**Background**

We run assembly and test lines that make small electrical and metal parts. People still load most of the machines by hand. We need a small six-axis industrial arm that can stand beside a machine, or hang above it, and move light parts quickly. Our own fitters maintain the arms, and we pay for every repair and every hour of standstill.

**Goals**

- Payload 5 kg, with its centre up to 100 mm beyond the tool flange and 30 mm off the flange's axis.
- Reach 855 mm from the base axis to the wrist centre.
- Base axis swing of at least 300°.
- Speeds of 250°/s on the first three axes, 410°/s on the next two and 660°/s on the last.
- Repeatability of ±0.05 mm.
- The arm holds its pose when power fails, and knows it when power returns.
- Any motor comes out without parting the arm's links, and with the arm left bolted down.
- A full-speed run into the end of the base, shoulder or elbow swing costs small replaceable parts only.

**Constraints**

- Mass up to 35 kg, so that two people can set it in place.
- 400 arms a year. Factory cost up to €9,000 each, with tooling spread over the first 2,000.
- Mounting: four M10 bolts on a 160 mm square, upright or hanging.
- Tool flange: ISO 9409-1-31.5-4-M5.
- Near the tool: three double-acting air circuits, each switched on its own, one unswitched air line, and ten signal wires. Air is supplied at 7 bar.
- It works from our existing controller cabinet, which holds the amplifiers and the stop circuit and gives 200 V three-phase to the motors, 24 V for the rest, and 2.35 kW in all.
- Dry indoor halls, IP40, two shifts a day.

# The design

## What 855 mm and 5 kg ask of the joints

The wrist centre has to reach 855 mm. I put the shoulder axis 75 mm ahead of the base axis, make the upper arm 365 mm long, and place the wrist 405 mm ahead of the elbow axis and 90 mm above it: 75 + 365 + √(405² + 90²) = 855 mm.

The worst holding load is the arm stretched level. The payload's centre then lies 780 + √(180² + 30²) = 962 mm from the shoulder: 5 × 9.81 × 0.962 = 47 N m. The links add about 64 N m, an estimate until they are weighed.

Repeatability settles the gears. One arc minute of backlash at the base moves the wrist by 855 × 0.00029 = 0.25 mm, so ordinary planetary gears are out. All six axes end in strain wave gears.

## Where the motors and cables go

| Choice | Taken | Alternative | Why it loses |
|---|---|---|---|
| Upper arm | One arm, on the left | Fork round both joints | The offset costs only about 16 kg × 9.81 × 0.08 m = 13 N m of tilt. A fork would close the side where the motors come out |
| Shoulder and elbow drives | Motor in line with the gear | Motor beside it | Gear 37, seal room 11 and motor 118 mm already fit the shoulder's 174 mm drum. A motor beside it needs another gear stage |
| Base and forearm roll | Hollow gear, motor beside it | Motor in line, cables outside | The cables would have to wrap through 340° and 380° |
| Wrist motors | Across the forearm, with belts | Behind the elbow, with nested shafts | The roll axis has a 15 mm way, and the 13.3 mm harness fills it. Motors in the forearm, not on the elbow axis, cost 1.19 kg × 9.81 × 0.28 m = 3.3 N m at the shoulder |
| Main bodies | Sand castings | Pressure die castings, or milled from solid | Steel cores can't be drawn from these closed hollows. Milling from solid turns most of each block into chips |

## Torque, axis by axis

| Axis | Needed, N m | Rated / peak, N m | Motor and total ratio | Output bearing |
|---|---|---|---|---|
| A1 base | about 53, accelerating (estimate) | 82 / 178 | 400 W, 80 × 60/40 = 120 | crossed roller in the unit |
| A2 shoulder | 111, holding | 114 / 217 | 400 W, 120 | crossed roller 55 × 120 × 15 |
| A3 elbow | about 50, holding (estimate) | 57 / 113 | 200 W, 120 | crossed roller 35 × 95 × 15 |
| A4 roll | 5 × 9.81 × 0.182 = 9 | 15 / 34 | 100 W, 50 × 46/29 = 79 | crossed roller in the unit |
| A5 bend | 9 | 16 / 23 | 100 W, 50 × 30/20 = 75 | 6810 and 6808 |
| A6 tool | 5 × 9.81 × 0.03 = 1.5 | 4.8 / 12 | 50 W, 50 | crossed roller 25 × 41 × 8 |

The shoulder's rating comes from 1.27 N m × 120 × 0.75 = 114 N m, taking 3,000 rpm as the motor's rated speed and a quarter as losses. At full joint speed the motors turn at 5,000 to about 5,600 rpm.

The spur pair at the base has 0.05 mm of backlash. The gear behind it divides that: 0.05 / 30 / 80 × 855 = 0.02 mm at the wrist.

## Joints that carry peak torque

The upper arm is held on the shoulder hub by eight M5 screws on a 65 mm circle. Each pulls 9 N m / (0.2 × 5 mm) = 9 kN, so friction holds 8 × 9,000 × 0.15 × 0.0325 = 351 N m against 217. A steel ring under the heads protects the cast aluminium.

At the base output, twelve M4 screws bear on aluminium and hold about 173 N m against 178. Two diamond pins take the rest. The pilot centres the joint, so the pins need only take the turn.

## Getting a harness past two solid joints

Motors and gears fill the shoulder and elbow axes. The harness passes beside each bearing and rolls in a loop inside the upper arm, where the bend moves half as far as the joint. The loops have radii of 24 and 20 mm, at least 13 diameters of a motor wire. Loose single wires bend this tightly; jacketed cables would not. In the two hollow axes the harness runs in acetal tubes and twists between a clamp and a rubber bush.

Three valves sit under a manifold on top of the forearm, so two air tubes serve all the outlets.

## Ends of travel

A lug on the column meets an M12 screw with a urethane ring at ±170.6°. A 90 J run-in loads the screw with 30 to 50 kN against about 60 to shear it, an estimate to be tested. At shoulder and elbow, a lug in the arm meets urethane buffers 1.2° beyond the range.

## Pieces, materials and processes at 400 a year

| Pieces | Material | Process | What it asks of the shape |
|---|---|---|---|
| Base, column, upper arm, elbow housing, forearm, wrist body | A356 | sand cast, milled | 4.5 mm general wall, 1.2° draft, 2.5 mm stock on machined faces |
| Six covers | ABS | injection moulded | 2.4 mm shell, open screw wells |
| Gear housings, A5 carrier, trunnion, A6 housing and cap | 7075-T6 | turned | fits cut in as few chuckings as possible |
| Drum motor plates, A5 cap | 6061-T6 | turned | the cap's fits cut in one chucking, the plates' from both sides |
| Hubs, small shafts, clamp disc | C45 | turned | the shafts' flats milled afterwards |
| Tool flange | 42CrMo4 | turned, nickel plated | ISO pattern |
| Spur gears and pinions | 42CrMo4 | turned, hobbed, hardened | open ends for the hob |
| Gear cases, manifold | 6061-T6 | milled | two main set-ups |
| Cable tubes | acetal | turned | 1.5 mm wall |
| Lids, bottom and nose plates, wrist motor plates | 5052-H32 | laser cut | flat |
| Connector plate, retainers; clamp rings | DC01; C45 | laser cut | flat |
| Encoder board | FR4 | etched, parts placed | two layers |

Servos, strain wave gears, bearings, seals, belts, mitre gears and valves are bought. For four axes I buy bare gear sets and house them in our own parts, which serves the cost aim. The base and roll axes get complete hollow units.

## Building it and getting back in

The build runs from base to wrist. The base unit drops in from above, and its motor and gear case come from below. Each drum takes its bearing and hub from the left and its motor from the right. The washer that holds the wave generator comes out through the hub, so a shoulder or elbow motor is changed with two covers off. The brake leaves with the motor, so the link could drop on the fitter. Before the motor's screws are loosened, a lifting sling or a trestle therefore takes the weight of the forearm, on the side to which the link would fall; the service manual makes this the first step. With the arm stretched level and held 300 mm ahead of the elbow axis, it bears 111 / 0.665 = 167 N for the shoulder and 50 / 0.3 = 167 N for the elbow. Before a roll or wrist motor is loosened, the tool comes off and the wrist is propped. The wrist motors sit on slotted plates behind the forearm covers. The encoder cells are reached by swinging the rear connector plate aside.

## Check against the brief

The model doesn't yet have the opening in the base's side, the added height under the base motor or the end stops with more stroke.

- Payload: to be tested. Holding it takes 111 of 114 N m at the shoulder, a thin margin resting on estimated link masses. If the weighed links take more than 114 − 47 = 67 N m, the shoulder needs a stronger motor.
- Reach: met, 855 mm.
- Base swing: met, 340° as drawn against 300°; the longer buffer that the base needs has to keep within the 40° between.
- Speeds: to be tested. The ratios ask the motors for up to about 5,600 rpm under load, so their makers' torque curves have to be checked there first.
- Repeatability: to be tested.
- Power failure: knowing the pose is met, by absolute encoders backed by three cells. Every motor has a spring brake; holding is to be tested, with 111 / 120 = 0.93 N m at the shoulder's motor.
- Motor change: missed at the base, whose motor comes out through the foot. Before release the base needs an opening in its side, and enough height under the motor to draw the shaft out of the gear case; both have to be worked out, and may add mass. Shoulder, elbow and wrist motors come out with the arm bolted down. The roll motor leaves through the hood opening, which is to be tried.
- End stops: not shown at shoulder and elbow. The payload alone brings ½ × 5 × (0.962 × 4.36)² = 44 J to the shoulder. Spread evenly over its buffer's whole 10 mm, that is still 4.4 kN × 0.065 m = 286 N m, of which 286 × 0.597 / 0.962 = 177 N m passes through the elbow's gear, over its 113 peak, so the shoulder's buffers and lug need more stroke. The elbow's own have to take ½ × 5 × (0.597 × 4.36)² = 17 J from the payload, and more from the forearm. Both joints' stops have to be worked out for this, then tested. At the base, 30 kN × 0.119 m = 3,570 N m, 20 times the peak torque that already puts 98 MPa into the upright arm, so a casting is likely to break. Before release the base needs a buffer with a much longer stroke, to be worked out and tested; it may take up to 340 − 300 = 40° of the swing.
- Mass: met as drawn, 29 kg against 35; the base's changes have to stay within the other 6 kg.
- Cost: not costed. Sand castings, bare gear sets and laser-cut plates serve it, but parts, assembly and tooling over 2,000 arms must be added up against €9,000 before release.
- Mounting and tool flange: met in their sizes; that the grease stays in when the arm hangs is to be tested.
- Air and signals: met, with six switched outlets, one direct outlet and a ten-pin socket.
- Power: met at rated load, with 1,250 W of motors against 2.35 kW; the first three axes at peak torque and full speed would draw (178 + 217 + 113) × 4.36 / 0.75 = 2,950 W, so the controller has to limit them together, and peaks when several axes accelerate together are to be tested.
- Existing controller: not shown. You have yet to confirm that its amplifiers suit these motors and encoders, and that it can make the limits and corrections named here.
- IP40 and two-shift life: to be tested.

Trade-offs I accept:

- With the upper arm upright, the controller must limit base acceleration. Full peak torque would put an estimated 98 MPa into the arm's casting, too much for regular duty.
- Roll and tool axes have no hard stops; the controller keeps their ranges.
- Bending the wrist also turns the tool axis, which the controller must correct.
- The wrist-bend motor's belt comes free only with the manifold lifted out.
- A hard collision can slip a joint by its pins' play, so the axes' zero positions are checked afterwards.
- The base casting may be porous just above the foot at the left rear. Stress there is low, 250 N m / (π × 91.75² × 4.5 mm³) = 2 MPa, but the first castings are X-rayed.

design.py (build123d, millimetres) builds the pieces and their assembly, and ends with product, the parts list, where each made piece names the folder of its shop programs. Its other words: bodies: what moves as one, the first standing still; joins: how the copies of a body hold; joints: a tree, each at 0 in the pose drawn; couples: gears, screws, belts and cables; cables: drawn only; order: each copy with the way it comes from, and how far; show: about six seconds of the product at work; stands: false if it is held, hung or bolted down; mounted: what a wall, door or bench holds; yearly: how many are made in a year; spec: the ratings, loads, sizes and flows of such a product; drives: what moves each axis; tools: tool points with their payload; tolerances: datums, sizes and fits that matter, by piece. Part 1 of 5:

FILE: design.py
"""Six-axis industrial arm, 5 kg payload, 855 mm reach.

Each link is drawn as it stands at home (upper arm upright, forearm level along +y), about its own axis.
The parts of a joint are drawn along z, at their heights in the joint.
"""

import math
from collections import namedtuple
from functools import cache

from build123d import *


# Axes
A2_AHEAD, A2_HIGH, UPPER_ARM, A4_OFFSET, FOREARM, HAND = 75, 335, 365, 90, 405, 80
POSE = {"A1": -4, "A2": 12, "A3": -16.5, "A4": 63, "A5": 18, "A6": 0}  # from home
RANGE = {"A1": (-170, 170), "A2": (-135, 100), "A3": (-75, 209), "A4": (-190, 190), "A5": (-120, 120), "A6": (-358, 358)}

# Castings and covers
WALL, DRAFT, STOCK = 4.5, 1.2, 2.5  # cast wall, its draft in degrees, machining stock
CORE_PRINT = 25  # how far a core reaches into the sand
SHELL, SEAM = 2.4, 0.5  # wall of the moulded covers, and the gap round a flush one
LID = 2  # the round covers
LEAD, SLIP, PRESS = 0.5, 0.02, 0.02  # lead-in chamfer, the play of a pilot, and the interference of the largest pressed ring
JOURNAL = 0.008  # a small shaft is so much larger than its ball bearing's bore (m5), and a dowel than its reamed hole (m6)
PIN_LAND, PIN_FLANK = 0.25, 30  # a dowel's diamond head, which has a pilot's play: the width of its two lands, in diameters, and the angle of its flanks
PIN_POSITION = 0.05  # the zone in which a dowel's hole lies to its joint's pilot; the gears are ordered with the same
BOND, SHIM = 0.04, 0.2  # the play of a ring that is set in retaining compound; a shim, picked from 0.1 to 0.3
NIP = 0.05  # by so much a seat is shallower than the ring that is clamped in it
NOTCH, NOTCH_A1, GAUGE_PIN, A5_GAUGE_R = (4, 3, 2), 45, 3, 32.5  # mastering: at home a key drops into two notches across a seam, or a pin into two holes

# Base
FOOT, FOOT_HIGH, FOOT_CORNER, FOOT_BOLTS, FOOT_PIN = 200, 18, 16, 160, (85, -55)  # four M10 bolts and two 6 mm pins
FOOT_SEAT, FOOT_CUTTER = 24, (88, 18)  # the bolts' seats take washers (DIN 974-1); a disc cutter on its arbor faces them under the rim
BARREL_R, RIM_R, BASE_TOP, DECK, DECK_UNDER = 94, 102, 203, 195, 184
HATCH_R, HATCH_PLATE_R, HATCH_SCREW_R, HATCH_PLATE = 85, 95, 89.5, 2.5  # the opening in the foot
BOX_HALF, BOX_LOW, BOX_TOP, BOX_BACK, PANEL = 54, 6, 125, -142, 3
PANEL_SCREWS = [(x, z) for x in (-47, 47) for z in (14, 117)]
AIR_INLETS, AIR_THREAD, EARTH = [(29, 98), (29, 73)], (13.157, 1.337), (-35, 25)  # ISO 228 G 1/4
STOP_R, STOP_LUG_R, STOP_LUG_LOW = 119, 15, 172
STOP_SCREW, STOP_BUFFER = (12, 20), 26  # the urethane ring sits on the screw's head; 90 J load the screw with 30 to 50 kN, and it shears at 60
Connector = namedtuple("Connector", "at flange holes shell thread")  # round, with a square flange
MAIN_CONNECTOR, USER_CONNECTOR = Connector((-16, 87), 50.8, 39.7, 42, 44), Connector((20, 35), 33, 24.6, 22, 25)
PLUG_LONG, PLUG_CLAMP, PLUG_FLUTES, MAIN_CABLE = 86, (40, 11, 13.5), 24, 18
BOARD, BOARD_ROUND, BOARD_Y, BOARD_HOLES, BOARD_THICK, STANDOFF = (76, 88), 3, -30, (68, 80), 1.6, 10
BOARD_PLUGS = [(-20, 20), (21, 20)]  # from the controller, and to the encoders
CELL_X, CELL_ROWS, HOLDER_HOLES = 24.5, (6, -12, -30), [(-2.75, -6), (-49.2, 6)]  # the AA holders' plus pins, and their fixing holes from there

# Column
SKIRT_R, SKIRT_LOW, SKIRT_EDGE, SKIRT_CROWN, SKIRT_ROUND = 105, 205, 261, 279, 13
COLUMN_FLOOR = 224
SHOULDER_R, SHOULDER_LEFT, SHOULDER_RIGHT, SHOULDER_LID_R, SHOULDER_LID_SCREWS = 73.5, -76, 98, 69, 63.5
NECK_HALF, NECK_ROUND, RAMP_ANGLE, RAMP_SEAT = 62, 9, 44.5, 58
THROAT_HALF = NECK_HALF - WALL - 1
# the ramp: (up the slope, height over the cover's seat, crown)
RAMP = [(-205, 7.5, 14), (-180, 10.8, 11), (-155, 11, 7.5), (-130, 10.3, 5), (-105, 10, 3.6), (-80, 10.4, 2.8), (-55, 11.4, 2.4), (-30, 12.8, 2.2),
        (-5, 14.4, 2.2)]
RAMP_COVER_HALF, RAMP_COVER_TOP, RAMP_COVER_ROUND, RAMP_COVER_END = 46, 11, 16, (-192.5, -177.5)  # its lower end: in the middle, at the sides
RAMP_SCREWS = [(x, v) for x in (-40, 40) for v in (-38, -166)]
RAMP_WINDOW, LEDGE = (34, -172, 3), 7  # half width, lower and upper end; thickness of a cover's seat
SKIRT_PAD_X, SKIRT_PAD_Z, SKIRT_PAD_R, SKIRT_PAD_HOLES = 106, 231, 13, (0, -31)
SKIRT_HOLE = (0, 211)  # the small hole under each pad
SKIRT_LUG = (123, 228, 5, 20)  # reach, top, radius of its tip, lean of its flanks; it meets the buffer at 170.6 degrees
SKIRT_BEVEL, SKIRT_BEVEL_TURNS = 60, (0, 52)  # where the upper arm lies on its two stops: how far from A2 the bevels begin, and how they are turned about it
LID_RIM_ROUND = 5.5  # a drum's edge at its lid, as cast

# Upper arm: (x, radius at the shoulder, radius at the elbow, inset of the rear edge, inset of the front edge)
ARM_OUTSIDE = [(-151, 56, 43, 15, 23), (-149.8, 60.5, 47.6, 11.2, 19), (-147.3, 64.4, 51.8, 8.2, 15.3), (-143.8, 67.7, 55.2, 5.9, 12.1),
               (-139.5, 70.3, 58, 4.1, 9.3), (-134.6, 72.4, 60.3, 2.9, 7), (-129.3, 74, 62.1, 2.1, 5.2), (-123.7, 75.2, 63.5, 1.5, 3.8),
               (-118, 76.2, 64.7, 1.1, 2.6), (-112, 77, 65.7, 0.7, 1.6), (-106, 77.6, 66.4, 0.35, 0.7), (-100, 78, 67, 0, 0)]
ARM_INSIDE = [ARM_OUTSIDE[-1], (-74, 60, 50, 32, 30)]
ARM_WAIST = [(30, -78.5), (100, -84), (175, -87), (255, -82.5), (335, -73)]  # the inner face: (z, x)
ARM_EDGES = [(65, -64, 83), (145, -47, 85), (225, -44, 81), (295, -52, 75)]  # (z, rear y, front y)
ARM_PARTING, LIP_GAP, LIP_STEP = ARM_OUTSIDE[-1][0], 0.8, 4
ARM_PADS, ARM_PAD_X, ARM_PAD_R = [(-32, 218), (66, 218)], -152, 8
ArmEnd = namedtuple("ArmEnd", "z bell seat arc_centre arc_r screws windows tie")  # in the web under the cover: angles, and the harness's (radius, angle)
SHOULDER_END = ArmEnd(0, ARM_OUTSIDE[-1][1], -133, (-8, -15), 92, [(-27, 61), (45, 50), (-64, 0), (59, -23)], [(102, 110)], (54, 160))
ELBOW_END = ArmEnd(UPPER_ARM, ARM_OUTSIDE[-1][2], -139, (-1, 360), 62, [(-11, 413), (44, 378), (38, 328), (-25, 315), (-48, 360)], [(42, 78), (116, 132)], (45.4, 155))
LOOP_R, LOOP_WIDE, LOOP_ANGLES = 49, 16, (205, 243, 388)  # the channel in which the A2 loop rolls out under the cover: its start, its full depth, its end
SPOKES, SPOKE_ROOT = [(38, 84), (210, 233)], 8  # tie the shoulder's cup to its bell at both ends of that channel: from and to what angle, and the fillet at the cup
LINER = (0.5, 14, 14)  # the wear tape in each bell: thickness, width, and distance from the drum

# Elbow housing
ELBOW_R, ELBOW_LEFT, ELBOW_RIGHT, ELBOW_LID_R, ELBOW_LID_SCREWS = 64.8, -70, 83, 62, 57.5
NOSE_HALF, NOSE_HIGH, NOSE_END, NOSE_TAIL, NOSE_TAIL_HALF, NOSE_TAPER = 51, 52, 222, -52, 37, 62
NOSE_SEAT, NOSE_WALL = 206.5, 196  # the two faces of the wall that carries A4
NOSE_PLATE, NOSE_PLATE_SCREWS = 5, 78  # the plate that ends the nose and covers the A4 unit's screws; the square of its own screws
HOOD_ANGLE, HOOD_FROM_AXIS = 40, 66.5
# the hood: (along its seat, half width, height)
HOOD = [(-12, 36, 3), (-5, 37.4, 7.5), (6, 39.4, 12.5), (20, 41.7, 17.8), (36, 44, 22.3), (52, 45.9, 25.2), (68, 47.5, 26.3), (84, 48.8, 25.2),
        (100, 49.8, 21.8), (114, 50.4, 16.8), (126, 49.5, 10.8), (134, 46.8, 5.8), (139, 44.5, 2)]
HOOD_CORNER = (27, 0, 12.2)  # the arc that rounds its lower corners: centre and radius
HOOD_SCREWS = [(-29, -3), (29, -3), (-42, 113), (42, 113)]
HOOD_WINDOW, HOOD_NOTCH = (35, 6, 131), (23, -6)  # half width, lower and upper end; the notch that lets the A4 motor in
GUSSET = [(40, -24), (105, 17.5), (157, 38)]  # its underside: (y, z)
OVAL_PAD_Y, OVAL_PAD_Z, OVAL_PAD, OVAL_PAD_HOLES = 100, 145, (58, 30), 34
OVAL_PAD_BOSS = (5, 13)  # under the pad, so that its threads are blind: radius, and depth below the pad's face

# Forearm and wrist, from the wrist centre
FORE_BACK, FORE_HALF, FORE_HIGH, FORE_TIP_R, FORK_HALF, FORK_ROOT, FORK_TIP = -181.5, 45, 50.5, 48, 33.3, -71, -42
FORE_COVER_X = 54.5
BULGES = {1: (62.5, -147, -84, -46, 1), -1: (80, -176, -99, -1, 49)}  # over the motors' ends, right and left: (x, y from, y to, z from, z to)
FORE_SCREWS = [(-174, -44.5), (-174, 44.5), (-53, -44), (-53, 44), (43.5, 0)]
FORE_WALL, BAY_BACK, BAY_FRONT, BAY_HIGH, BAY_SIDE, BAY_RECESS = -170, -158, -64, 46, 38.5, 30  # the motors' bay, and half the width of its recess over the A4 screws
HATCH_PLUG, HATCH_PLUG_BORE, HATCH_PLUG_Y = (50, 5, 17), 47, -59  # closes the driver's way to the A4 screws: (head, its thickness, depth)
FORK_BUFFER, FORK_BUFFER_AT = (8, 7), (-67.4, 38)  # the two A5 stops in the fork's root: diameter and length; y of their seats, and z
MANIFOLD, MANIFOLD_Y, MANIFOLD_SEAT = (78, 34, 12), -96, 51
MANIFOLD_BODY, MANIFOLD_RIM = (65, 29.4), 2  # what hangs in the window, and the rim that lies on the seat
VALVES, PORT_Y, AIR_PORTS = (-27, -17, -7), 7.5, [(2, -3), (8.5, -10)]  # air ports: the valves' supply and the direct line
GALLERY_Y, GALLERY_Z, EXHAUST = 2.6, 5.5, (2.5, 3.5)  # the supply and exhaust galleries, clear of the fittings' studs; the exhaust's way out
VALVE, VALVE_EAR, VALVE_SCREW_Y = (8, 19, 24), 4, 12
TOOL_SOCKET_X, TOOL_SOCKET_THREAD, TOOL_CAP_D, TOOL_CAP_HIGH = 23, 16, 25, 16
WRIST_R, WRIST_HALF, WRIST_NOSE_R, WRIST_END = 36, 32, 31.5, 56
RING_R, RING_END, RING_SCREWS = 32, 72, 57
TOOL_D, TOOL_PCD, TOOL_RECESS, TOOL_PIN = 40, 31.5, (20, 6), (5, 7)  # ISO 9409-1-31.5-4-M5

# Servo motors with brake and absolute encoder
Servo = namedtuple("Servo", "watts side pilot pcd flange length shaft shaft_length key opens grams seal", defaults=(None,))  # opens: the way its sockets face
SEAL = (14, 24, 6)
A2_SERVO = Servo(400, 60, 50, 70, 8, 118, 11, 26, 4, 1, 1700)
A1_SERVO = A2_SERVO._replace(seal=SEAL)
A3_SERVO = Servo(200, 60, 50, 70, 8, 100, 11, 23, 4, 1, 1300)
A4_SERVO = Servo(100, 40, 30, 46, 6, 114, 8, 25, 3, -1, 660, (9, 18, 4))
A5_SERVO = Servo(100, 40, 30, 46, 6, 114, 8, 13, 0, 1, 660)
A6_SERVO = Servo(50, 40, 30, 46, 6, 96, 8, 13, 0, 1, 530)
BRAKE, ENCODER, SERVO_PILOT, SEAL_TRACK = 30, 22, 2.5, 11
KEYWAY, KEY_PLAY = {3: 1.4, 4: 1.8}, 0.3  # DIN 6885: a key's width and the depth of its way in the hub; the room over its back
SOCKET, SOCKET_ASIDE = (10, 12), 6  # a motor's two sockets: width and length, and how far each lies from the middle

# A1 and A4: a spur pair into a hollow strain wave unit, ordered with a pilot and four threads behind and two dowel holes in front; heights from the unit's seat
Unit = namedtuple("Unit", "size ratio flange thick pcd screw body depth output output_d output_pcd bore input_end input_d input_pcd rear_pilot rear_pcd dowel tube_seal tube_o_ring grams")
Spur = namedtuple("Spur", "module teeth pinion low wide motor hub pinion_hub set_screw case screw")  # low: underside of the teeth; motor: its face; screw: a length
A1_UNIT = Unit(25, 80, 115, 9, 102, 4, 90, 27.5, 21, 76, 57, 29, -33.5, 42, 35.5, 66, 78, (4, 12), (28, 35, 4), 43, (1428, 420, 200))
A4_UNIT = Unit(17, 50, 84, 7, 74, 3, 64, 28.5, 20, 54, 40, 19, -35.5, 32, 25.5, 42, 52, (3, 10), (18, 24, 3), 28, (680, 200, 120))
A1_SPUR, A4_SPUR = Spur(1, 60, 40, -41.5, 8, -59, 46, 24, 4, 45, 12), Spur(0.8, 46, 29, -55.5, 8, -71.5, 34.4, 18, 3, 31, 25)
CASE_SCREW_ANGLES, CASE_SCREW, CASE_FLANGE, INPUT_SCREW, TUBE_WALL, BACKLASH = (72, 144, 216, 288), 30, 8, 3, 1.5, 0.05
GEAR_BOSS = 0.8  # raises the heads of a gear's screws, so that their tips turn clear of the unit's housing
TUBE_SEAT, TUBE_NIP = 3, 0.04  # the seat of a cable tube's flange, and its nip; an O-ring under it keeps the grease in when the forearm points down or the robot hangs
GREASE_ANGLES, GREASE_THREAD = (155, 205), 6  # each case is filled with semi-fluid gear grease through a nipple, with the plug beside it taken out

# A2 and A3: a coaxial cup set and a bolted crossed roller bearing; heights outward from the drum's end
Cup = namedtuple("Cup", "size ratio od wide pcd screws screw length pitch_d boss boss_thick bore boss_pcd boss_screws boss_screw proud hub shaft grams pin pin_pcd spline_pin",
                 defaults=(None, 0, None))  # pin and spline_pin: two dowels each, whose reamed holes the set is ordered with
Roller = namedtuple("Roller", "bore od wide pitch inner_pcd outer_pcd screw sink grams")
Stop = namedtuple("Stop", "buffer collar lug lean set_back")  # the buffer's diameter; the collar's width; the lug's half width and its flanks' lean, in degrees
A2_STOP = Stop(10, 8.6, 6.5, 0, 3)  # the collar ends so far back from the harness
A3_STOP = Stop(12, 10.8, 5, 20, 0)  # the range leaves no room for that, so the collar closes round the harness as one block
Gearing = namedtuple("Gearing", "axis end slot stop cup bearing servo housing plate hub pilot dowel spline_screw boss_screw")  # slot: the harness's angle; the last two are lengths
A2_GEARING = Gearing("A2", SHOULDER_END, 200, A2_STOP, Cup(25, 120, 85, 10, 75, 12, 4, 37, 63.5, 40, 5, 20, 30, 8, 6, 5.2, 25, 11, (210, 84, 126), (3, 10), 34, (4, 18)),
                     Roller(55, 120, 15, 85, 65, 105, 5, 5.4, (631, 369)), A2_SERVO, 92, 90, 80, 40, (6, 16), 30, 16)
A3_GEARING = Gearing("A3", ELBOW_END, 180, A3_STOP, Cup(20, 120, 70, 7.5, 62, 12, 3, 33.5, 50.8, 32, 4, 16, 24, 8, 5, 4.7, 21, 11, (130, 56, 84), (3, 8), 27, (3, 14)),
                     Roller(35, 95, 15, 66, 45, 83, 4, 4.4, (371, 249)), A3_SERVO, 75, 82, 58, 26, (5, 16), 25, 12)
DRUM_WALL, HOUSING_SEAT, BEARING_SEAT, HUB_FACE, ARM_FLOOR, CLAMP_RING = -20, -8, -2, 19, 29.5, 2
SEAL_SEAT, O_RING, HOUSING_PLAY = 4.2, 1.5, 0.15  # a gear housing centres its gear by itself, so it lies freely in the drum's milled recess
END_WASHER, HUB_BORE, HUB_PLUG = (4.3, 13, 3), 13.5, (16, 10)  # the washer that holds a wave generator comes out through the hub, so a motor is changed with two covers off
COLLAR, RIM_LOW, RIM_TOP, RIM_GAP = 4, 0.4, 3.5, 0.5  # the gear housing's wall round the bearing, and its rim, which runs in the arm's bell as a labyrinth
STOP_TOP, OVERRUN, BUFFER_SEAT = 12, 1.2, 2  # a lug in the bell meets a urethane buffer so many degrees past each end of the range; how deep an A3 buffer sits in the block

# The harness
CABLE, POWER_CABLE, VALVE_CABLE, EARTH_WIRE, LANE = 4, 5.5, 3, 2.6, 4.1  # most bundles and tubes, those of the 400 W motors and of the valves; their spacing
A1_BUNDLE, A4_BUNDLE, ROWS_BUNDLE = 16.3, 13.3, (14.2, 11.2)  # the harness drawn tight: round in the hollow axes, and in three rows in the upper arm
CLAMP_POST, CLAMP_BAND, CLAMP_SPACER, CLAMP_REACH = (-36, -12), (12, 1.2), 40, 16  # the clamp under the A1 gear case
ELBOW_CLAMP, ELBOW_CLAMP_REACH = (-39.5, 85), 13  # the clamp on the hood's seat, where the twist of A4 begins
SLOT_WIDE, SLOT_LONG = 10, 15  # where the cables pass beside the bearings
TIE_POST, TIE_POST_LONG = (-8.6, 12), 8  # the post that they are tied to behind each slot: from their middle, outward and round the drum
WINDOW, WINDOW_EDGE = (22, 3.25), 1.5  # their way through a gear housing: its length and corners; the radius on the collar's edge there
SLEEVE, SLEEVE_CORNER = (9, 0.4, 39), 3  # the rubber sleeve round the harness in each slot, which stands out over collar and bearing: its width as it lies there, wall and length
TIE, TIE_HEAD = (2.5, 1), (5, 4.7, 3.6)  # a cable tie's strap and head
BUSH_COLLAR, BUSH_SQUEEZE = (1.5, 3.5), 0.4  # a tie closes each rubber bush's collar (wall, length) on the harness; the bush is so much too wide for its seat, and too narrow inside
TERMINAL = (0.8, 15, 1.35)  # a ring terminal for two wires: its thickness and length, and how far each wire lies from its middle
EARTH_SCREW, COLUMN_EARTH, ARM_EARTH, ELBOW_EARTH, FORE_EARTH = 4, (38.5, -100), (50, 64), (39.5, 90), (-164, -24)  # on bare seats under covers; the arm's is (radius, angle)

# A5 and A6: belts, a mitre pair and two short cup sets; heights from the wrist centre
A5_CUP = Cup(17, 50, 60, 5, 54, 6, 3, 12.5, 43.2, 27, 2.5, 11, 19.5, 8, 3, 0, 12, 8, (48, 20, 32), (2, 6), 22)
A6_CUP = Cup(14, 50, 50, 4.5, 44, 6, 3, 11, 35.6, 23, 2, 9, 17, 6, 3, 0, 10, 6, (28, 13, 19))
BALL = {"684": (4, 9, 4), "626": (6, 19, 6), "688": (8, 16, 5), "608": (8, 22, 7), "6808": (40, 52, 7), "6810": (50, 65, 7)}
A5_BEARING, A5_SPLINE, CARRIER_D, CARRIER_FLANGE, CARRIER_PCD, PLATE = 14, 26, 64, 80, 72, 3
TRUNNION_BEARING, TRUNNION_SPIGOT, TRUNNION_END, TRUNNION_PCD, RETAINER, RETAINER_PCD = 35, 22, 20, 31, 1.5, 60
PULLEY_SEAT, PULLEY_COLLAR, PULLEY_FLANGE, PULLEY_FACE, BELT_WIDE, BELT_PITCH = 42.6, 0.6, 0.7, 6.6, 6, 3
BELT_LAND, BELT_BACK, BELT_TOOTH = 0.38, 0.8, [(1.1, 0), (0.5, 1.1)]  # HTD 3M: inside and outside the pitch line; half a tooth, (along, deep)
MOTOR_PLATE, PLATE_NOSE, PLATE_SLOT, BELT_TIGHTEN, BELT_SLACKEN = 5, -51, 3.6, 1.5, 4.5  # a wrist motor slides back to tighten its belt, and forward until the belt clears the flanges
PLATE_WASHER = (3.2, 7, 0.5)  # ISO 7089 M3, which bridges a slot
WRIST_MOTOR_SCREW = (4, 10)  # its tip stays inside the plate, since the belt runs over it
CAM_WASHER, CAM_SPACER = (2.7, 8, 0.8), (6.1, 10, 4)  # what holds the wave generators of A6 and of A5
Circlip = namedtuple("Circlip", "thick groove slot wide lug hole gap")  # for a bore: its groove's diameter and width; its own width opposite the gap, and at the lugs
A5_CIRCLIP, CIRCLIP_PLAY = Circlip(1, 20, 1.1, 2.2, 4.1, 2, 5), 0.05  # DIN 472 19 x 1; it fixes the A5 shaft's outer bearing against the wave generator's thrust
PILOT_FLOAT = 0.7  # so far the A5 shaft is free to slide in its inner bearing
Belt = namedtuple("Belt", "teeth driver driven motor_z")
A5_BELT, A6_BELT = Belt(114, 20, 30, 24), Belt(99, 20, 20, -23)
MITRE_MODULE, MITRE_TEETH, MITRE_BACK, MITRE_FACE, MITRE_HUB = 0.8, 22, 16.5, 3.5, 14
MITRE_SHIM, TRUNNION_SHIM = (6, 12, SHIM), (46, 52, SHIM)  # they set the mitre gears' backlash, and the end play of A5
A6_INPUT_BEARINGS, A6_FLOOR, A6_RETAINER_PCD, A6_SPLINE, A6_BEARING, A6_SPIGOT = (17, 30), 37, 29, 42.5, 57.5, 52
A6_ROLLER = Roller(25, 41, 8, 32.7, 0, 0, 0, 0, (29, 21))
FLAT = 0.5  # depth of the flat on a small shaft

# Metric screws: pitch, clearance hole, head diameter, key
THREAD = {2: (0.4, 2.4, 3.8, 1.5), 2.5: (0.45, 2.9, 4.5, 2), 3: (0.5, 3.4, 5.5, 2.5), 4: (0.7, 4.5, 7, 3), 5: (0.8, 5.5, 8.5, 4), 6: (1, 6.6, 10, 5),
          8: (1.25, 9, 13, 6), 12: (1.75, 13.5, 18, 10), 16: (1.5, 17, 24, 8)}  # M16 is fine, for plugs and sockets
DRILL_POINT = 140

X, Y, Z = Vector(1, 0, 0), Vector(0, 1, 0), Vector(0, 0, 1)
CENTRE = [(0, 0)]


# ---------------------------------------------------------------- sketches and plain bodies


def polar(radius, angle):
    return radius * math.cos(math.radians(angle)), radius * math.sin(math.radians(angle))


def bolt_circle(diameter, count, start=0.0):
    return [polar(diameter / 2, start + 360 * k / count) for k in range(count)]


def corners(wide, long, at=(0, 0)):
    return [(at[0] + u * wide / 2, at[1] + v * long / 2) for u, v in ((1, 1), (-1, 1), (-1, -1), (1, -1))]


def level(z):
    return Plane.XY.offset(z)


def under(z):
    """The plane at z, looking down: its own y is the link's -y."""
    return Plane((0, 0, z), X, -Z)


def across(x, at=(0, 0)):
    """The plane of a side view at x, looking right: its own x and y are the link's y and z."""
    return Plane((x, *at), Y, X)


def leftward(x, at=(0, 0)):
    """The plane at x, looking left: its own x and y are the link's y and -z."""
    return Plane((x, *at), Y, -X)


def lengthwise(y):
    """The plane of a cross section at y, looking back: its own x and y are the link's x and z."""
    return Plane.XZ.offset(-y)


def ahead(y, z=0):
    """The plane at y, looking forward: its own x and y are the link's x and -z."""
    return Plane((0, y, z), X, Y)


def mirrored(points):
    """The same places on a plane that looks the other way."""
    return [(p[0], -p[1], *p[2:]) for p in points]


def outline(points, plane=Plane.XY):
    """A face from corners (u, v) or (u, v, radius)."""
    face = Face(Wire.make_polygon([(p[0], p[1], 0) for p in points]))
    for radius in sorted({p[2] for p in points if len(p) > 2 and p[2]}):
        spots = [Vector(p[0], p[1]) for p in points if len(p) > 2 and p[2] == radius]
        face = face.fillet_2d(radius, [v for v in face.vertices() if any((Vector(v) - spot).length < 1e-6 for spot in spots)])
    return plane * (face if face.normal_at().Z > 0 else -face)


def rounded(u0, u1, v0, v1, radius, plane=Plane.XY):
    return outline([(u0, v0, radius), (u1, v0, radius), (u1, v1, radius), (u0, v1, radius)], plane)


def disc(radius, plane=Plane.XY, at=(0, 0)):
    return plane * Face(Wire.make_circle(radius, Plane((*at, 0))))


def ring(outer, inner, plane=Plane.XY):
    return plane * Face(Wire.make_circle(outer), [Wire.make_circle(inner)])


def hull(circles, plane=Plane.XY):
    """A face round circles (u, v, radius), given anticlockwise."""
    normals = []
    for (u0, v0, r0), (u1, v1, r1) in zip(circles, circles[1:] + circles[:1]):
        normals.append(math.degrees(math.atan2(v1 - v0, u1 - u0) - math.acos((r0 - r1) / math.hypot(u1 - u0, v1 - v0))))
    arcs = []
    for (u, v, r), start, end in zip(circles, normals[-1:] + normals, normals):
        arcs.append([Vector(u, v) + Vector(*polar(r, start + (end - start) % 360 * part)) for part in (0, 0.5, 1)])
    return plane * Face(Wire([edge for arc, after in zip(arcs, arcs[1:] + arcs[:1]) for edge in (Edge.make_three_point_arc(*arc), Edge.make_line(arc[2], after[0]))]))


def stadium(start, end, radius, plane=Plane.XY, end_radius=None):
    return hull([(*start, radius), (*end, end_radius or radius)], plane)


def arc_slot(radius, start, end, wide, plane=Plane.XY):
    def spot(r, angle, past=0):
        return Vector(*polar(r, angle)) + Vector(*polar(past, angle + 90))

    inner, outer, middle = radius - wide / 2, radius + wide / 2, (start + end) / 2
    arcs = [(spot(outer, start), spot(outer, middle), spot(outer, end)), (spot(outer, end), spot(radius, end, wide / 2), spot(inner, end)),
            (spot(inner, end), spot(inner, middle), spot(inner, start)), (spot(inner, start), spot(radius, start, -wide / 2), spot(outer, start))]
    return plane * Face(Wire([Edge.make_three_point_arc(*arc) for arc in arcs]))


def arc_window(radius, half, wide, corner, plane=Plane.XY):
    """A slot from -half to half, whose ends are flat between two corners."""
    inner, outer = ([polar(radius + way * (wide / 2 - corner), angle) for angle in (-half, 0, half)] for way in (-1, 1))
    core = Wire([Edge.make_three_point_arc(*outer), Edge.make_line(outer[2], inner[2]), Edge.make_three_point_arc(*inner[::-1]), Edge.make_line(inner[0], outer[0])])
    return plane * Face(core.offset_2d(corner))


def hexagon(flats, plane=Plane.XY):
    return outline(bolt_circle(flats / math.cos(math.radians(30)), 6), plane)


def prism(face, length):
    return Solid.extrude(face, face.normal_at() * length)


def spun(points, plane=Plane.XY):
    """The solid of a half section (radius, height) or (radius, height, round), about the plane's normal."""
    return plane * Solid.revolve(outline(points, Plane.XZ), 360, Axis.Z)


def rod(diameter, low, high, plane=Plane.XY, at=(0, 0)):
    return prism(disc(diameter / 2, plane.offset(low), at), high - low)


def lofted(*faces):
    return Solid.make_loft([face.outer_wire() for face in faces], ruled=True)


def chamfered(points):
    """A half section whose corners (radius, height, chamfer) are broken."""
    section = []
    for before, (r, z, *size), after in zip(points[-1:] + points, points, points[1:] + points[:1]):
        for other in (before, after) if size else ():
            step = size[0] / math.hypot(other[0] - r, other[1] - z)
            section.append((r + (other[0] - r) * step, z + (other[1] - z) * step))
        section += [] if size else [(r, z)]
    return section


def lean(length, angle=DRAFT):
    """What a drafted wall loses over a length."""
    return abs(length) * math.tan(math.radians(angle))


def drafted(u0, u1, v0, v1, half, radius=0, view=across):
    """A block that narrows from the parting to each side; view is across for a pull along x, level for one along z."""
    d = lean(half)
    return lofted(rounded(u0 + d, u1 - d, v0 + d, v1 - d, radius, view(-half)), rounded(u0, u1, v0, v1, radius, view(0)),
                  rounded(u0 + d, u1 - d, v0 + d, v1 - d, radius, view(half)))


def drum(radius, left, right, at=(0, 0)):
    """A joint's barrel along x, drafted from x = 0."""
    return spun([(0, left), (radius - lean(left), left), (radius, 0), (radius - lean(right), right, LID_RIM_ROUND), (0, right)], across(0, at))


def seam(both, *solids):
    """The edges of a joined body along which its parts meet."""
    shells = [solid.shell() for solid in solids]
    return [e for e in both.edges() if all(shell.distance_to(e @ t) < 1e-3 for t in (0.3, 0.7) for shell in shells)]


def blend(solid, other, radius):
    """The two solids joined, with a fillet where they meet."""
    both = solid.fuse(other).solid()
    return both.fillet(radius, seam(both, solid, other))


# ---------------------------------------------------------------- machined features; each plane or face looks at the spindle

Facing = namedtuple("Facing", "name floor depth", defaults=(STOCK + 4.5,))  # open all round
Pocket = namedtuple("Pocket", "name floor depth cutter", defaults=(12,))
Contour = namedtuple("Contour", "name floor depth cutter edge")  # a pocket whose middle is open already; the upper edge of its wall is rounded
Bore = namedtuple("Bore", "name plane d depth cored fit island at lead", defaults=(0, False, 0, (0, 0), LEAD))  # a fit is bored to size, with a lead-in
Slot = namedtuple("Slot", "name plane radius start end wide depth")
BackFace = namedtuple("BackFace", "name plane points hole d depth")  # a seat on the far side of a wall, cut through its hole
SideFace = namedtuple("SideFace", "name plane points d neck depth")  # a seat under an overhang, cut by a disc that comes in from the side to each point
Holes = namedtuple("Holes", "name plane points d depth kind thread above", defaults=("drill", 0, 0))  # kind: drill, through, flat, ream or sink


def tapped(name, plane, points, size, grip, through=False, above=0):
    """Threads for screws that go in by grip, or right through a wall so thick."""
    pitch = THREAD[size][0]
    thread = grip + (2 if through else 1.6) * pitch
    return Holes(name, plane, points, size, thread + 1.6 * pitch, "drill", thread, above)


def clearance(name, plane, points, size, thick):
    return Holes(name, plane, points, THREAD[size][1], thick, "through")


def counterbored(name, plane, points, size, thick, sink):
    return [Holes(name + ", counterbore", plane, points, THREAD[size][2] + 0.5, sink, "flat"), clearance(name, plane, points, size, thick)]


def notch(plane, radius, angle):
    """A mastering notch in a face's outer edge."""
    wide, long, deep = NOTCH
    return Pocket("Mastering notch", stadium(polar(radius - long + wide / 2, angle), polar(radius + wide, angle), wide / 2, plane.offset(-deep)), deep, 3)


def hole_section(holes):
    """The half section of a hole, with its mouth at height 0."""
    r, top, depth = holes.d / 2, holes.above + 0.2, holes.depth
    if holes.kind == "sink":
        return [(0, top), (r, top), (r, 0), (0, -r)]
    if holes.kind in ("through", "flat"):
        return [(0, top), (r, top), (r, -depth), (0, -depth)]
    if holes.kind == "ream":
        steps = [(r, -depth), (r - 0.1, -depth), (r - 0.1, -depth - 0.6)]
    elif holes.thread:
        core = r - THREAD[holes.d][0] / 2
        steps = [(r, -holes.thread), (core, -holes.thread), (core, -depth)]
    else:
        steps = [(r, -depth)]
    return [(0, top), (r, top), *steps, (0, steps[-1][1] - steps[-1][0] / math.tan(math.radians(DRILL_POINT / 2)))]


def swept_by(cut):
    """What a machined feature takes away."""
    if isinstance(cut, (Facing, Pocket)):
        return [prism(cut.floor, cut.depth)]
    if isinstance(cut, Contour):
        lid = Face(cut.floor.outer_wire().offset_2d(2 * cut.edge)).translate(cut.floor.normal_at() * cut.depth)
        return [blend(prism(cut.floor, cut.depth + 0.2), Solid.extrude(lid, cut.floor.normal_at()), cut.edge)]
    if isinstance(cut, Bore):
        r, lead = cut.d / 2, cut.lead * cut.fit
        mouth = [(r, -lead), (r + lead, 0), (r + lead, 0.2)] if lead else [(r, 0.2)]
        inner = cut.island / 2
        return [spun([(inner, 0.2), (inner, -cut.depth), (r, -cut.depth), *mouth], cut.plane.shift_origin(cut.plane.from_local_coords(cut.at)))]
    if isinstance(cut, Slot):
        return [prism(arc_slot(cut.radius, cut.start, cut.end, cut.wide, cut.plane.offset(-cut.depth)), cut.depth + 0.2)]
    if isinstance(cut, (BackFace, SideFace)):
        return [rod(cut.d, -cut.depth, 0, cut.plane, at) for at in cut.points]
    hole = spun(hole_section(cut))
    return [cut.plane.location * Pos(*at) * hole for at in cut.points]


def machine(*cuts):
    """Cuts the features out of the part that is being built."""
    for cut in cuts:
        add(swept_by(cut), mode=Mode.SUBTRACT, clean=False)


# ---------------------------------------------------------------- where the joints' parts stand in their links

A1_SEAT = level(DECK)
A1_CASE = Plane((0, 0, DECK), Y, Z)  # x toward the motor
A2_SEAT, A3_SEAT = leftward(SHOULDER_LEFT, (A2_AHEAD, A2_HIGH)), leftward(ELBOW_LEFT)
A4_SEAT = ahead(NOSE_SEAT, A4_OFFSET)
A4_CASE = Plane(A4_SEAT.origin, -Z, Y)  # x toward the motor
A4_OUTPUT = NOSE_SEAT + A4_UNIT.output - FOREARM  # in the forearm


def ramp_seat(above=0.0):
    """The slope that the column cover lies on: x across, y up the slope."""
    out = Vector(0, *polar(1, 90 + RAMP_ANGLE))
    return Plane(Vector(0, A2_AHEAD, A2_HIGH) + out * (RAMP_SEAT + above), X, out)


def hood_seat(above=0.0):
    """The slope that the hood lies on: x across, y up the slope."""
    out = Vector(0, *polar(1, 90 + HOOD_ANGLE))
    return Plane(out * (HOOD_FROM_AXIS + above), X, out)


def side_plane(side, x):
    """A forearm's side, looking out; side is +1 on the right and -1 on the left."""
    return across(x) if side > 0 else leftward(-x)


def on_side(side, points):
    """Places (y, z) on a side plane."""
    return points if side > 0 else mirrored(points)


def dowel_holes(name, plane, pcd, dowel, depth, start=0.0):
    return Holes(name, plane, bolt_circle(pcd, 2, start), dowel[0], depth, "ream")


def pin_depth(cup):
    """How deep a flexspline's dowels stand in the piece that it drives; their ends lie just under its screws' heads."""
    return cup.pin[1] - cup.boss_thick + 0.3


def spline_pin_holes(cup, plane, depth):
    """Midway between a circular spline's screws. The dowels hold the joint's peak torque, with no help from friction; the motor plate keeps them in."""
    return dowel_holes("Circular spline dowels", plane, cup.pcd, cup.spline_pin, depth, 180 / cup.screws)


def tube_sizes(unit):
    """A cable tube's outside and flange, and the hole in the link that lies on the flange."""
    return unit.tube_seal[0], unit.output_pcd - 2 * unit.screw - 2.4, unit.output_pcd - 2 * unit.screw - 6


# ---------------------------------------------------------------- base


@cache
def base_skin():
    top = BASE_TOP + STOCK + lean(RIM_R)
    barrel = spun([(0, -15), (BARREL_R, -15), (BARREL_R, DECK - 12, 20), (RIM_R, DECK + 2), (RIM_R, top + 2), (0, top + 2)])
    cove = spun([(0, 0), (FOOT / 2 - 0.5, 0), (FOOT / 2 - 0.5, FOOT_HIGH - 1.5), (BARREL_R - 0.3, FOOT_HIGH - 1.5, 5.5), (BARREL_R - 0.3, 30), (0, 30)])
    with BuildPart() as foot:
        add(drafted(-FOOT / 2 - 1, FOOT / 2 + 1, -10, FOOT_HIGH + 1, FOOT / 2 + 1))
        add(prism(rounded(-FOOT / 2, FOOT / 2, -FOOT / 2 - 1.5, FOOT / 2 + 1.5, FOOT_CORNER, level(-20)), 50), mode=Mode.INTERSECT)
    with BuildPart() as box:
        add(drafted(BOX_BACK - STOCK - 1, -50, BOX_LOW - 1, BOX_TOP + 1, BOX_HALF))
        fillet([e for e in box.edges() if abs(e.center().X) > BOX_HALF - 0.1 and e.bounding_box().size.Y > 50], 6)
    with BuildPart() as lug:
        add(drafted(-STOP_R - 20, -80, STOP_LUG_LOW, top + 2, STOP_LUG_R + 10))
        add(prism(stadium((0, -STOP_R), (0, -80), STOP_LUG_R, end_radius=STOP_LUG_R + 7), top + 5), mode=Mode.INTERSECT)
    with BuildPart() as skin:
        add(blend(barrel, box.solid(), 5))
        add([foot.part, lug.part, cove])
        add(drafted(-2 * FOOT, FOOT, -STOCK - lean(FOOT / 2), top, FOOT / 2 + 5), mode=Mode.INTERSECT)
    return skin.solid()


@cache
def base_room():
    inside, bore, boss, deck = BARREL_R - WALL, A1_UNIT.body / 2 - STOCK, A1_UNIT.flange / 2 + 4, BASE_TOP - 7
    recess, half, low, high = A1_UNIT.flange / 2 - 2, BOX_HALF - WALL - 1, BOX_LOW + WALL + 1, BOX_TOP - WALL - 1
    with BuildPart() as room:
        add(spun([(0, -CORE_PRINT), (HATCH_R, -CORE_PRINT), (HATCH_R, 15), (inside, 20), (inside, deck, 8), (boss + 4, deck, 4), (boss, DECK_UNDER, 3),
                  (bore, DECK_UNDER), (bore, DECK + STOCK), (recess, DECK + STOCK, 2), (recess, BASE_TOP + CORE_PRINT), (0, BASE_TOP + CORE_PRINT)]))
        add(prism(stadium((0, 0), (0, -STOP_R), RIM_R + 3, level(BASE_TOP + STOCK), STOP_LUG_R + 3), CORE_PRINT))  # the core casts the top flat
        side = [(half - 11, low, 4), (half, low + 13, 4), (half, high - 13, 4), (half - 11, high, 4)]  # the corners stay, for the plate's screws
        add(prism(outline(side + [(-x, z, r) for x, z, r in side[::-1]], lengthwise(-60)), -60 - BOX_BACK + CORE_PRINT))
    return room.solid()

def base_cuts():
    bolts, edge = corners(FOOT_BOLTS, FOOT_BOLTS), FOOT / 2 + 3
    cutter = math.hypot(*bolts[0]) + (FOOT_CUTTER[0] - FOOT_SEAT) / 2
    return [
        Facing("Foot", rounded(-edge, edge, -edge, edge, 0, under(0))),
        Bore("Recess for the bottom plate", under(0), 2 * HATCH_PLATE_R + 0.6, HATCH_PLATE, 2 * HATCH_R),
        tapped("Bottom plate screws", under(HATCH_PLATE), bolt_circle(2 * HATCH_SCREW_R, 6), 3, 5.5),
        Holes("Holding-down bolts", under(0), bolts, 11, FOOT_HIGH + 1, "through"),
        SideFace("Seats of the bolts", under(FOOT_HIGH - STOCK), bolt_circle(2 * cutter, 4, 45), *FOOT_CUTTER, 6),
        Holes("Locating pins", under(0), [FOOT_PIN, (-FOOT_PIN[0], -FOOT_PIN[1])], 6, 9, "ream"),
        Facing("Top", rounded(-edge, edge, -STOP_R - STOP_LUG_R - 2, edge, 0, level(BASE_TOP))),
        Bore("Seat of the A1 unit", level(BASE_TOP), A1_UNIT.flange + 1, BASE_TOP - DECK, A1_UNIT.body - 2 * STOCK),
        Bore("Pilot of the A1 unit", A1_SEAT, A1_UNIT.body, DECK - DECK_UNDER + 1, A1_UNIT.body - 2 * STOCK, True),
        tapped("A1 unit screws", A1_SEAT, bolt_circle(A1_UNIT.pcd, 12), A1_UNIT.screw, DECK - DECK_UNDER, through=True),
        tapped("Stop screw", level(BASE_TOP), [(0, -STOP_R)], *STOP_SCREW),
        notch(level(BASE_TOP), RIM_R, NOTCH_A1),
        Facing("Seat of the connector plate", rounded(-BOX_HALF - 2, BOX_HALF + 2, BOX_LOW - 3, BOX_TOP + 3, 0, lengthwise(BOX_BACK))),
        tapped("Connector plate screws", lengthwise(BOX_BACK), PANEL_SCREWS, 4, 7),
    ]


@cache
def make_base():
    with BuildPart() as base:
        add(base_skin())
        add(base_room(), mode=Mode.SUBTRACT)
        machine(*base_cuts())
    return base.part


# ---------------------------------------------------------------- column


@cache
def neck(wall=0.0):
    """The block between skirt and drum, under the hollow, crowned ramp."""
    sections = []
    for along, high, crown in RAMP:
        high, edge = high - wall, high - wall - crown
        right = [Vector(NECK_HALF - NECK_ROUND, along, edge), Vector(NECK_HALF, along, edge - NECK_ROUND), Vector(NECK_HALF, along, -150)]
        left = [Vector(-p.X, along, p.Z) for p in right]
        top = Edge.make_three_point_arc(left[0], (0, along, high), right[0])
        sections.append(ramp_seat() * Wire([top, Edge.make_spline(right[:2], [top % 1, -Z]), Edge.make_line(*right[1:]), Edge.make_line(right[2], left[2]),
                                            Edge.make_line(left[2], left[1]), Edge.make_spline([left[1], left[0]], [Z, top % 0])]))
    return Solid.make_loft(sections).intersect(rod(2 * (SKIRT_R - 1 - wall), SKIRT_LOW + 20, 2 * A2_HIGH)).solid()


@cache
def column_body(wall=0.0):
    """Skirt, neck and drum, or the same so much smaller."""
    low = SKIRT_LOW - STOCK - 3
    with BuildPart() as body:
        add(spun([(0, low), (SKIRT_R - wall, low), (SKIRT_R - wall, SKIRT_EDGE - wall, SKIRT_ROUND - wall), (40, SKIRT_CROWN - wall), (0, SKIRT_CROWN - wall)]))
        add(neck(wall))
        add(drum(SHOULDER_R - wall, SHOULDER_LEFT - STOCK, SHOULDER_RIGHT + STOCK, (A2_AHEAD, A2_HIGH)))
    return body.solid()


def skirt_bevels(wall=0.0):
    """What the upper arm needs of the skirt at the two ends of its swing, or so much more."""
    x, near, long = SHOULDER_LEFT - STOCK + wall, SKIRT_BEVEL + wall * (math.sqrt(2) - 1), 40
    wedge = prism(outline([(x, 0), (x, -near), (x - long, -near - long), (x - long, 0)], lengthwise(2 * SKIRT_R)), 4 * SKIRT_R)
    return [Pos(0, A2_AHEAD, A2_HIGH) * Rot(-angle, 0, 0) * wedge for angle in SKIRT_BEVEL_TURNS]


@cache
def column_skin():
    body = column_body()
    flanks = [e for e in body.edges() if abs((e @ 0.5).X) > NECK_HALF - 7 and (e @ 0.5).Y < 20]
    hollows = [e for e in flanks if is_hollow(body, e, 50)]
    reach, top, tip, flank = SKIRT_LUG
    with BuildPart() as lug:
        extrude(stadium((0, reach - tip), (0, reach - tip - 24), tip, level(SKIRT_LOW - 10), tip + polar(24, flank)[1]), top - SKIRT_LOW + 15)
        add(drafted(SKIRT_R - 30, reach + 0.5, SKIRT_LOW - 20, top, 20, 8), mode=Mode.INTERSECT)
    with BuildPart() as skin:
        add(body.fillet(6, hollows))
        add(skirt_bevels(), mode=Mode.SUBTRACT)
        for side in (1, -1):
            ends = [(y, SKIRT_PAD_Z) for y in SKIRT_PAD_HOLES]
            add(lofted(stadium(*ends, SKIRT_PAD_R + 1, across(side * 85)), stadium(*ends, SKIRT_PAD_R, across(side * (SKIRT_PAD_X + STOCK)))))
        add(lug.part)
        add(drafted(-FOOT, FOOT, SKIRT_LOW - STOCK - lean(SKIRT_R), 2 * A2_HIGH, SKIRT_R + 10), mode=Mode.INTERSECT)
    return skin.solid()


def is_hollow(solid, edge, angle):
    """Whether the edge is an inside corner that turns by more than the angle."""
    spot = edge @ 0.5
    normals = [face.normal_at(spot) for face in solid.faces() if any(edge.is_same(other) for other in face.edges())]
    return len(normals) == 2 and normals[0].get_angle(normals[1]) > angle and solid.is_inside(spot + (normals[0] - normals[1]).normalized() * 0.3)


def drum_recess(gearing):
    return gearing.bearing.od + 2 * COLLAR


def drum_room(gearing, radius, left, right, lid_screws, at=(0, 0)):
    """The inside of a joint's drum, with its prints through the gear's bore and the lid's opening."""
    recess, bore, lip = drum_recess(gearing) / 2 - STOCK, gearing.housing / 2 - STOCK, lid_screws - 4.5
    seat, wall, inside = left - HOUSING_SEAT - STOCK, left - DRUM_WALL, radius - WALL
    return spun([(0, left - CORE_PRINT), (recess, left - CORE_PRINT), (recess, seat), (bore, seat), (bore, wall), (inside - lean(wall), wall, 3), (inside, 0),
                 (inside - lean(right), right - 14), (lip, right - 9), (lip, right + CORE_PRINT), (0, right + CORE_PRINT)], across(0, at))


def harness_radius(gearing):
    return (gearing.bearing.od + SLEEVE[0]) / 2


def harness_slot(gearing, plane, depth):
    radius = harness_radius(gearing)
    half = math.degrees(SLOT_LONG / 2 / radius)
    return Slot("Cable slot", plane, radius, -gearing.slot - half, -gearing.slot + half, SLOT_WIDE, depth)


def tie_post(gearing):
    """Its place on the drum's end."""
    return tuple(Vector(*polar(harness_radius(gearing) + TIE_POST[0], -gearing.slot)) + Vector(*polar(TIE_POST[1], -gearing.slot - 90)))[:2]


def drum_cuts(gearing, seat, radius, right, lid_screws):
    """The seats of a coaxial gear, the cables' way beside it, and the seat of the lid."""
    name, bearing, floor, lid = gearing.axis, gearing.bearing, seat.offset(HOUSING_SEAT), across(right, (seat.origin.Y, seat.origin.Z))
    return [
        Bore(f"Recess for the {name} gear housing", seat, drum_recess(gearing), -HOUSING_SEAT, drum_recess(gearing) - 2 * STOCK, True),
        Bore(f"Way for the {name} gear housing", floor, gearing.housing + 1, HOUSING_SEAT - DRUM_WALL + 1, gearing.housing - 2 * STOCK),
        tapped(f"{name} bearing screws", floor, bolt_circle(bearing.outer_pcd, 8, 22.5), bearing.screw, HOUSING_SEAT - DRUM_WALL, through=True),
        harness_slot(gearing, seat, 4 - DRUM_WALL),
        notch(seat, radius - lean(seat.origin.X), 0),
        tapped("Post for the cable tie", floor, [tie_post(gearing)], 3, HOUSING_SEAT - DRUM_WALL, through=True),
        Bore("Seat of the lid", lid.offset(STOCK + 1), 2 * radius + 2, STOCK + 1, 2 * lid_screws - 9),
        tapped("Lid screws", lid, bolt_circle(2 * lid_screws, 6, 30), 3, 6),
    ]


ARM_ROOM = 2 * SHOULDER_END.bell + 9


@cache
def column_room():
    inside, recess, hole = SKIRT_R - WALL, A1_UNIT.flange / 2, tube_sizes(A1_UNIT)[2] / 2 - STOCK
    output, floor, half = DECK + A1_UNIT.output - STOCK, COLUMN_FLOOR + 2, THROAT_HALF
    with BuildPart() as throat:
        add(prism(rounded(-half, half, -150, -LEDGE, 8, Plane(ramp_seat().from_local_coords((0, -12)), X, -ramp_seat().y_dir)), 200))
        add(rod(2 * inside - 3, SKIRT_EDGE - 20, 2 * A2_HIGH), mode=Mode.INTERSECT)
    with BuildPart() as room:
        add(spun([(0, SKIRT_LOW - CORE_PRINT), (recess, SKIRT_LOW - CORE_PRINT), (recess, output, 2), (hole, output), (hole, floor), (recess + 8, floor, 5),
                  (recess + 11, SKIRT_LOW + 6, 4), (inside, SKIRT_LOW + 6, 4), (inside, SKIRT_EDGE - WALL, SKIRT_ROUND - WALL), (40, SKIRT_CROWN - WALL),
                  (0, SKIRT_CROWN - WALL)]))
        for side in (1, -1):  # metal behind the pads
            add(prism(stadium(*[(y, SKIRT_PAD_Z) for y in SKIRT_PAD_HOLES], 10, across(side * (SKIRT_PAD_X - 5) - 14)), 28), mode=Mode.SUBTRACT)
        add([rod(ARM_ROOM + 2 * WALL, -WALL, 40, A2_SEAT), *skirt_bevels(WALL)], mode=Mode.SUBTRACT)  # the wall under the upper arm
        add(throat.part)
        add(drum_room(A2_GEARING, SHOULDER_R, SHOULDER_LEFT, SHOULDER_RIGHT, SHOULDER_LID_SCREWS, (A2_AHEAD, A2_HIGH)))
        add(prism(rounded(-half - 2, half + 2, RAMP_COVER_END[0] - 20, RAMP_COVER_TOP + 6, 0, ramp_seat(-LEDGE - 0.5)), 30), mode=Mode.SUBTRACT)  # the cover's ledge
        add(prism(rounded(-RAMP_WINDOW[0], RAMP_WINDOW[0], *RAMP_WINDOW[1:], 12, ramp_seat(-LEDGE - 3)), LEDGE + 15 + CORE_PRINT))
    return room.solid()


def column_cuts():
    output, (_, flange, hole) = under(DECK + A1_UNIT.output), tube_sizes(A1_UNIT)
    screws, edge = bolt_circle(A1_UNIT.output_pcd, 12, 15), SKIRT_R + 2
    pads = [(side_plane(side, SKIRT_PAD_X), on_side(side, [(y, SKIRT_PAD_Z) for y in SKIRT_PAD_HOLES])) for side in (1, -1)]
    return [
        Facing("Underside", rounded(-edge, edge, -SKIRT_LUG[0] - 2, edge, 0, under(SKIRT_LOW))),
        Bore("Room for the A1 unit", under(SKIRT_LOW), A1_UNIT.flange + 2 * STOCK, DECK + A1_UNIT.output - 3 - SKIRT_LOW, A1_UNIT.flange - 4),
        Bore("Pilot on the A1 output", output.offset(3), A1_UNIT.output_d, 3, hole - 2 * STOCK, True),
        Bore("Seat of the cable tube", output, flange + 0.2, TUBE_SEAT, hole - 2 * STOCK),
        Bore("Way for the cables", output, hole, COLUMN_FLOOR + 3 - output.origin.Z, hole - 2 * STOCK),
        clearance("Column screws", output, screws, A1_UNIT.screw, COLUMN_FLOOR + 3 - output.origin.Z),
        dowel_holes("Dowels", output, A1_UNIT.output_pcd, A1_UNIT.dowel, COLUMN_FLOOR + 3 - output.origin.Z),
        notch(under(SKIRT_LOW), SKIRT_R, -NOTCH_A1),
        BackFace("Seat of the column screws", under(COLUMN_FLOOR), CENTRE, hole, A1_UNIT.output_pcd + 10, 4),
        Bore("End of the drum, and room for the upper arm", A2_SEAT.offset(32), ARM_ROOM, 32, A2_GEARING.bearing.od - 2 * STOCK),
        *drum_cuts(A2_GEARING, A2_SEAT, SHOULDER_R, SHOULDER_RIGHT, SHOULDER_LID_SCREWS),
        *[Pocket("Pad", stadium(*ends, SKIRT_PAD_R + 2, plane), STOCK + 1, 20) for plane, ends in pads],
        *[tapped("Pad", plane, ends, 8, 9) for plane, ends in pads],
        *[Holes("Hole under the pad", side_plane(side, SKIRT_R), on_side(side, [SKIRT_HOLE]), 3, 3.5) for side in (1, -1)],
        Pocket("Seat of the cover", rounded(-RAMP_COVER_HALF, RAMP_COVER_HALF, RAMP_COVER_END[0] - 20, RAMP_COVER_TOP, RAMP_COVER_ROUND, ramp_seat()), 17, 20),
        tapped("Cover screws", ramp_seat(), RAMP_SCREWS, 3, LEDGE + 1, through=True),
        tapped("Earth screw", ramp_seat(), [COLUMN_EARTH], EARTH_SCREW, LEDGE + 1, through=True),
    ]


@cache
def make_column():
    with BuildPart() as column:
        add(column_skin())
        add(column_room(), mode=Mode.SUBTRACT)
        machine(*column_cuts())
    return column.part


# ---------------------------------------------------------------- upper arm


def arm_section(x, shoulder, elbow, rear, front):
    """The upper arm's outline at x: an arc round each joint, and the two bowed edges between them."""

    def rim(z, radius, angle):
        return Vector(x, *polar(radius, angle)) + Z * z

    def along(angle):
        return Vector(0, *polar(1, angle + 90))

    fore = [rim(0, shoulder, -7), *(Vector(x, y - front, z) for z, _, y in ARM_EDGES), rim(UPPER_ARM, elbow, 8)]
    back = [rim(UPPER_ARM, elbow, 191), *(Vector(x, y + rear, z) for z, y, _ in ARM_EDGES[::-1]), rim(0, shoulder, 170)]
    steps = list(range(len(fore)))
    return Wire([Edge.make_spline(fore, [along(-7) * 72, along(8) * 76], parameters=steps, scale=False),
                 Edge.make_three_point_arc(fore[-1], rim(UPPER_ARM, elbow, 90), back[0]),
                 Edge.make_spline(back, [along(191) * 60, along(170) * 54], parameters=steps, scale=False),
                 Edge.make_three_point_arc(back[-1], rim(0, shoulder, 270), fore[0])])


@cache
def arm_outer_half(wall=0.0):
    """The upper arm from its outer face to its parting, or the same so much smaller."""
    sections = []
    for k, (x, shoulder, elbow, rear, front) in enumerate(ARM_OUTSIDE):
        inward, inset = wall * max(0, 1 - k / 7), wall * min(1, 0.3 + k / 6)
        sections.append(arm_section(x + inward, shoulder - inset, elbow - inset, rear + inset, front + inset))
    return Solid.make_loft(sections)


def arm_inner_half(wall=0.0):
    """The upper arm from its parting to its hollowed inner face, or the same so much smaller."""
    bevel = Solid.make_loft([arm_section(x, s - wall, e - wall, r + wall * k, f + wall * k) for (x, s, e, r, f), k in zip(ARM_INSIDE, (1, 2))], ruled=True)
    waist = [Vector(x - wall, -100, z) for z, x in ARM_WAIST]
    around = [waist[-1], waist[-1] + Z * 120, Vector(-60, -100, waist[-1].Z + 120), Vector(-60, -100, -100), Vector(waist[0].X, -100, -100), waist[0]]
    scoop = Face(Wire([Edge.make_spline(waist), *(Edge.make_line(p, q) for p, q in zip(around, around[1:]))]))
    return bevel.cut(Solid.extrude(scoop, Y * 200)).solid()


ARM_ENDS = [(SHOULDER_END, A2_GEARING, SHOULDER_LEFT), (ELBOW_END, A3_GEARING, ELBOW_LEFT)]


def cover_bound(end, x, inset=0.0):
    """The seam of an arm cover: an arc across the arm, which runs out past the arm's end."""
    y, z = end.arc_centre
    return stadium((y, -z), (y, -z + (-40 if end.z else 40)), end.arc_r - inset, leftward(-abs(x)))


@cache
def arm_skin():
    with BuildPart() as skin:
        add(arm_outer_half())
        add(arm_inner_half())
        for end, _, drum_end in ARM_ENDS:
            lip = drum_end - LIP_GAP + STOCK
            add(spun([(0, ARM_PARTING), (end.bell, ARM_PARTING), (end.bell - lean(lip - ARM_PARTING), lip), (0, lip)], across(0, (0, end.z))))
            add(lofted(cover_bound(end, end.seat - STOCK, STOCK), cover_bound(end, end.seat - 25, STOCK - 1)), mode=Mode.SUBTRACT)
        for at in ARM_PADS:
            add(spun([(0, ARM_PAD_X - STOCK), (ARM_PAD_R, ARM_PAD_X - STOCK), (ARM_PAD_R + 1.5, -132), (0, -132)], across(0, at)))
    return skin.solid()


def arm_cup(gearing, drum_end):
    """The cup that is bolted to a gear's hub: its inner and outer radius, and the two faces of its floor."""
    inner = (gearing.bearing.inner_pcd + THREAD[gearing.bearing.screw][2]) / 2 + 1.25
    return inner, inner + WALL + 1, drum_end - HUB_FACE, drum_end - ARM_FLOOR


def bell_bore(end):
    """The radius inside a bell as cast, and at its milled mouth."""
    return end.bell - WALL - 2, end.bell - WALL - 2.3


def stop_radius(gearing):
    return (gearing.bearing.od + gearing.stop.buffer) / 2


def stop_lug(gearing, drum_end):
    """It stands opposite the harness's slot when the joint is in the middle of its range; leaning flanks widen its root."""
    middle, stop, track = sum(RANGE[gearing.axis]) / 2, gearing.stop, stop_radius(gearing)
    angle, inside, outside = gearing.slot - 180 + (middle if gearing.end.z else -middle), gearing.bearing.od / 2 + 2, gearing.end.bell
    flanks = [Vector(*polar(track, angle + way * stop.lug)) + Vector(*polar(radius - track, angle + way * (stop.lug + stop.lean)))
              for radius, way in ((outside, -1), (outside, 1), (inside, 1), (inside, -1))]
    return prism(outline([(p.X, p.Y, 1) for p in flanks], across(drum_end - STOP_TOP, (0, gearing.end.z))), STOP_TOP - RIM_TOP + 1)


@cache
def arm_room():
    with BuildPart() as shaft:
        add(arm_outer_half(WALL))
        add(arm_inner_half(WALL))
        add(prism(rounded(-160, -60, -100, 100, 0, level(30)), UPPER_ARM - 55), mode=Mode.INTERSECT)
        for end, gearing, drum_end in ARM_ENDS:
            add(rod(2 * end.bell - 24, -160, -60, across(0, (0, end.z))), mode=Mode.SUBTRACT)
            add(prism(cover_bound(end, end.seat + LEDGE + 0.5, -WALL), 30), mode=Mode.SUBTRACT)
        for at in ARM_PADS:
            add(rod(2 * ARM_PAD_R - 3, -160, ARM_PAD_X + 13, across(0, at)), mode=Mode.SUBTRACT)
    with BuildPart() as room:
        add(shaft.part)
        for end, gearing, drum_end in ARM_ENDS:
            inner, outer, face, floor = arm_cup(gearing, drum_end)
            hole, web, bell = gearing.pilot / 2 - STOCK, end.seat + LEDGE, bell_bore(end)[0]
            add(spun([(0, end.seat - CORE_PRINT), (inner - STOCK, end.seat - CORE_PRINT), (inner - STOCK, floor - STOCK), (hole, floor - STOCK), (hole, face + STOCK),
                      (outer, face + STOCK), (outer, web, 3), (bell - 1.5, web, 7), (bell, ARM_PARTING - 4), (bell, drum_end - RIM_TOP - LIP_GAP),
                      (bell - 2, drum_end - RIM_TOP + 1), (bell - 2, drum_end + CORE_PRINT), (0, drum_end + CORE_PRINT)], across(0, (0, end.z))))
            add(stop_lug(gearing, drum_end), mode=Mode.SUBTRACT)
        _, outer, _, floor = arm_cup(A2_GEARING, SHOULDER_LEFT)
        seat, bell = SHOULDER_END.seat, SHOULDER_END.bell
        spoke = outline([(outer - 2, seat), (outer - 2, floor + 7), (outer + 2.5, floor, SPOKE_ROOT), (bell - 5, floor), (bell + 1, seat)], Plane.XZ)
        for first, last in SPOKES:
            add(Rot(first, 0, 0) * (across(0) * Solid.revolve(spoke, last - first, Axis.Z)), mode=Mode.SUBTRACT)
    return room.solid()
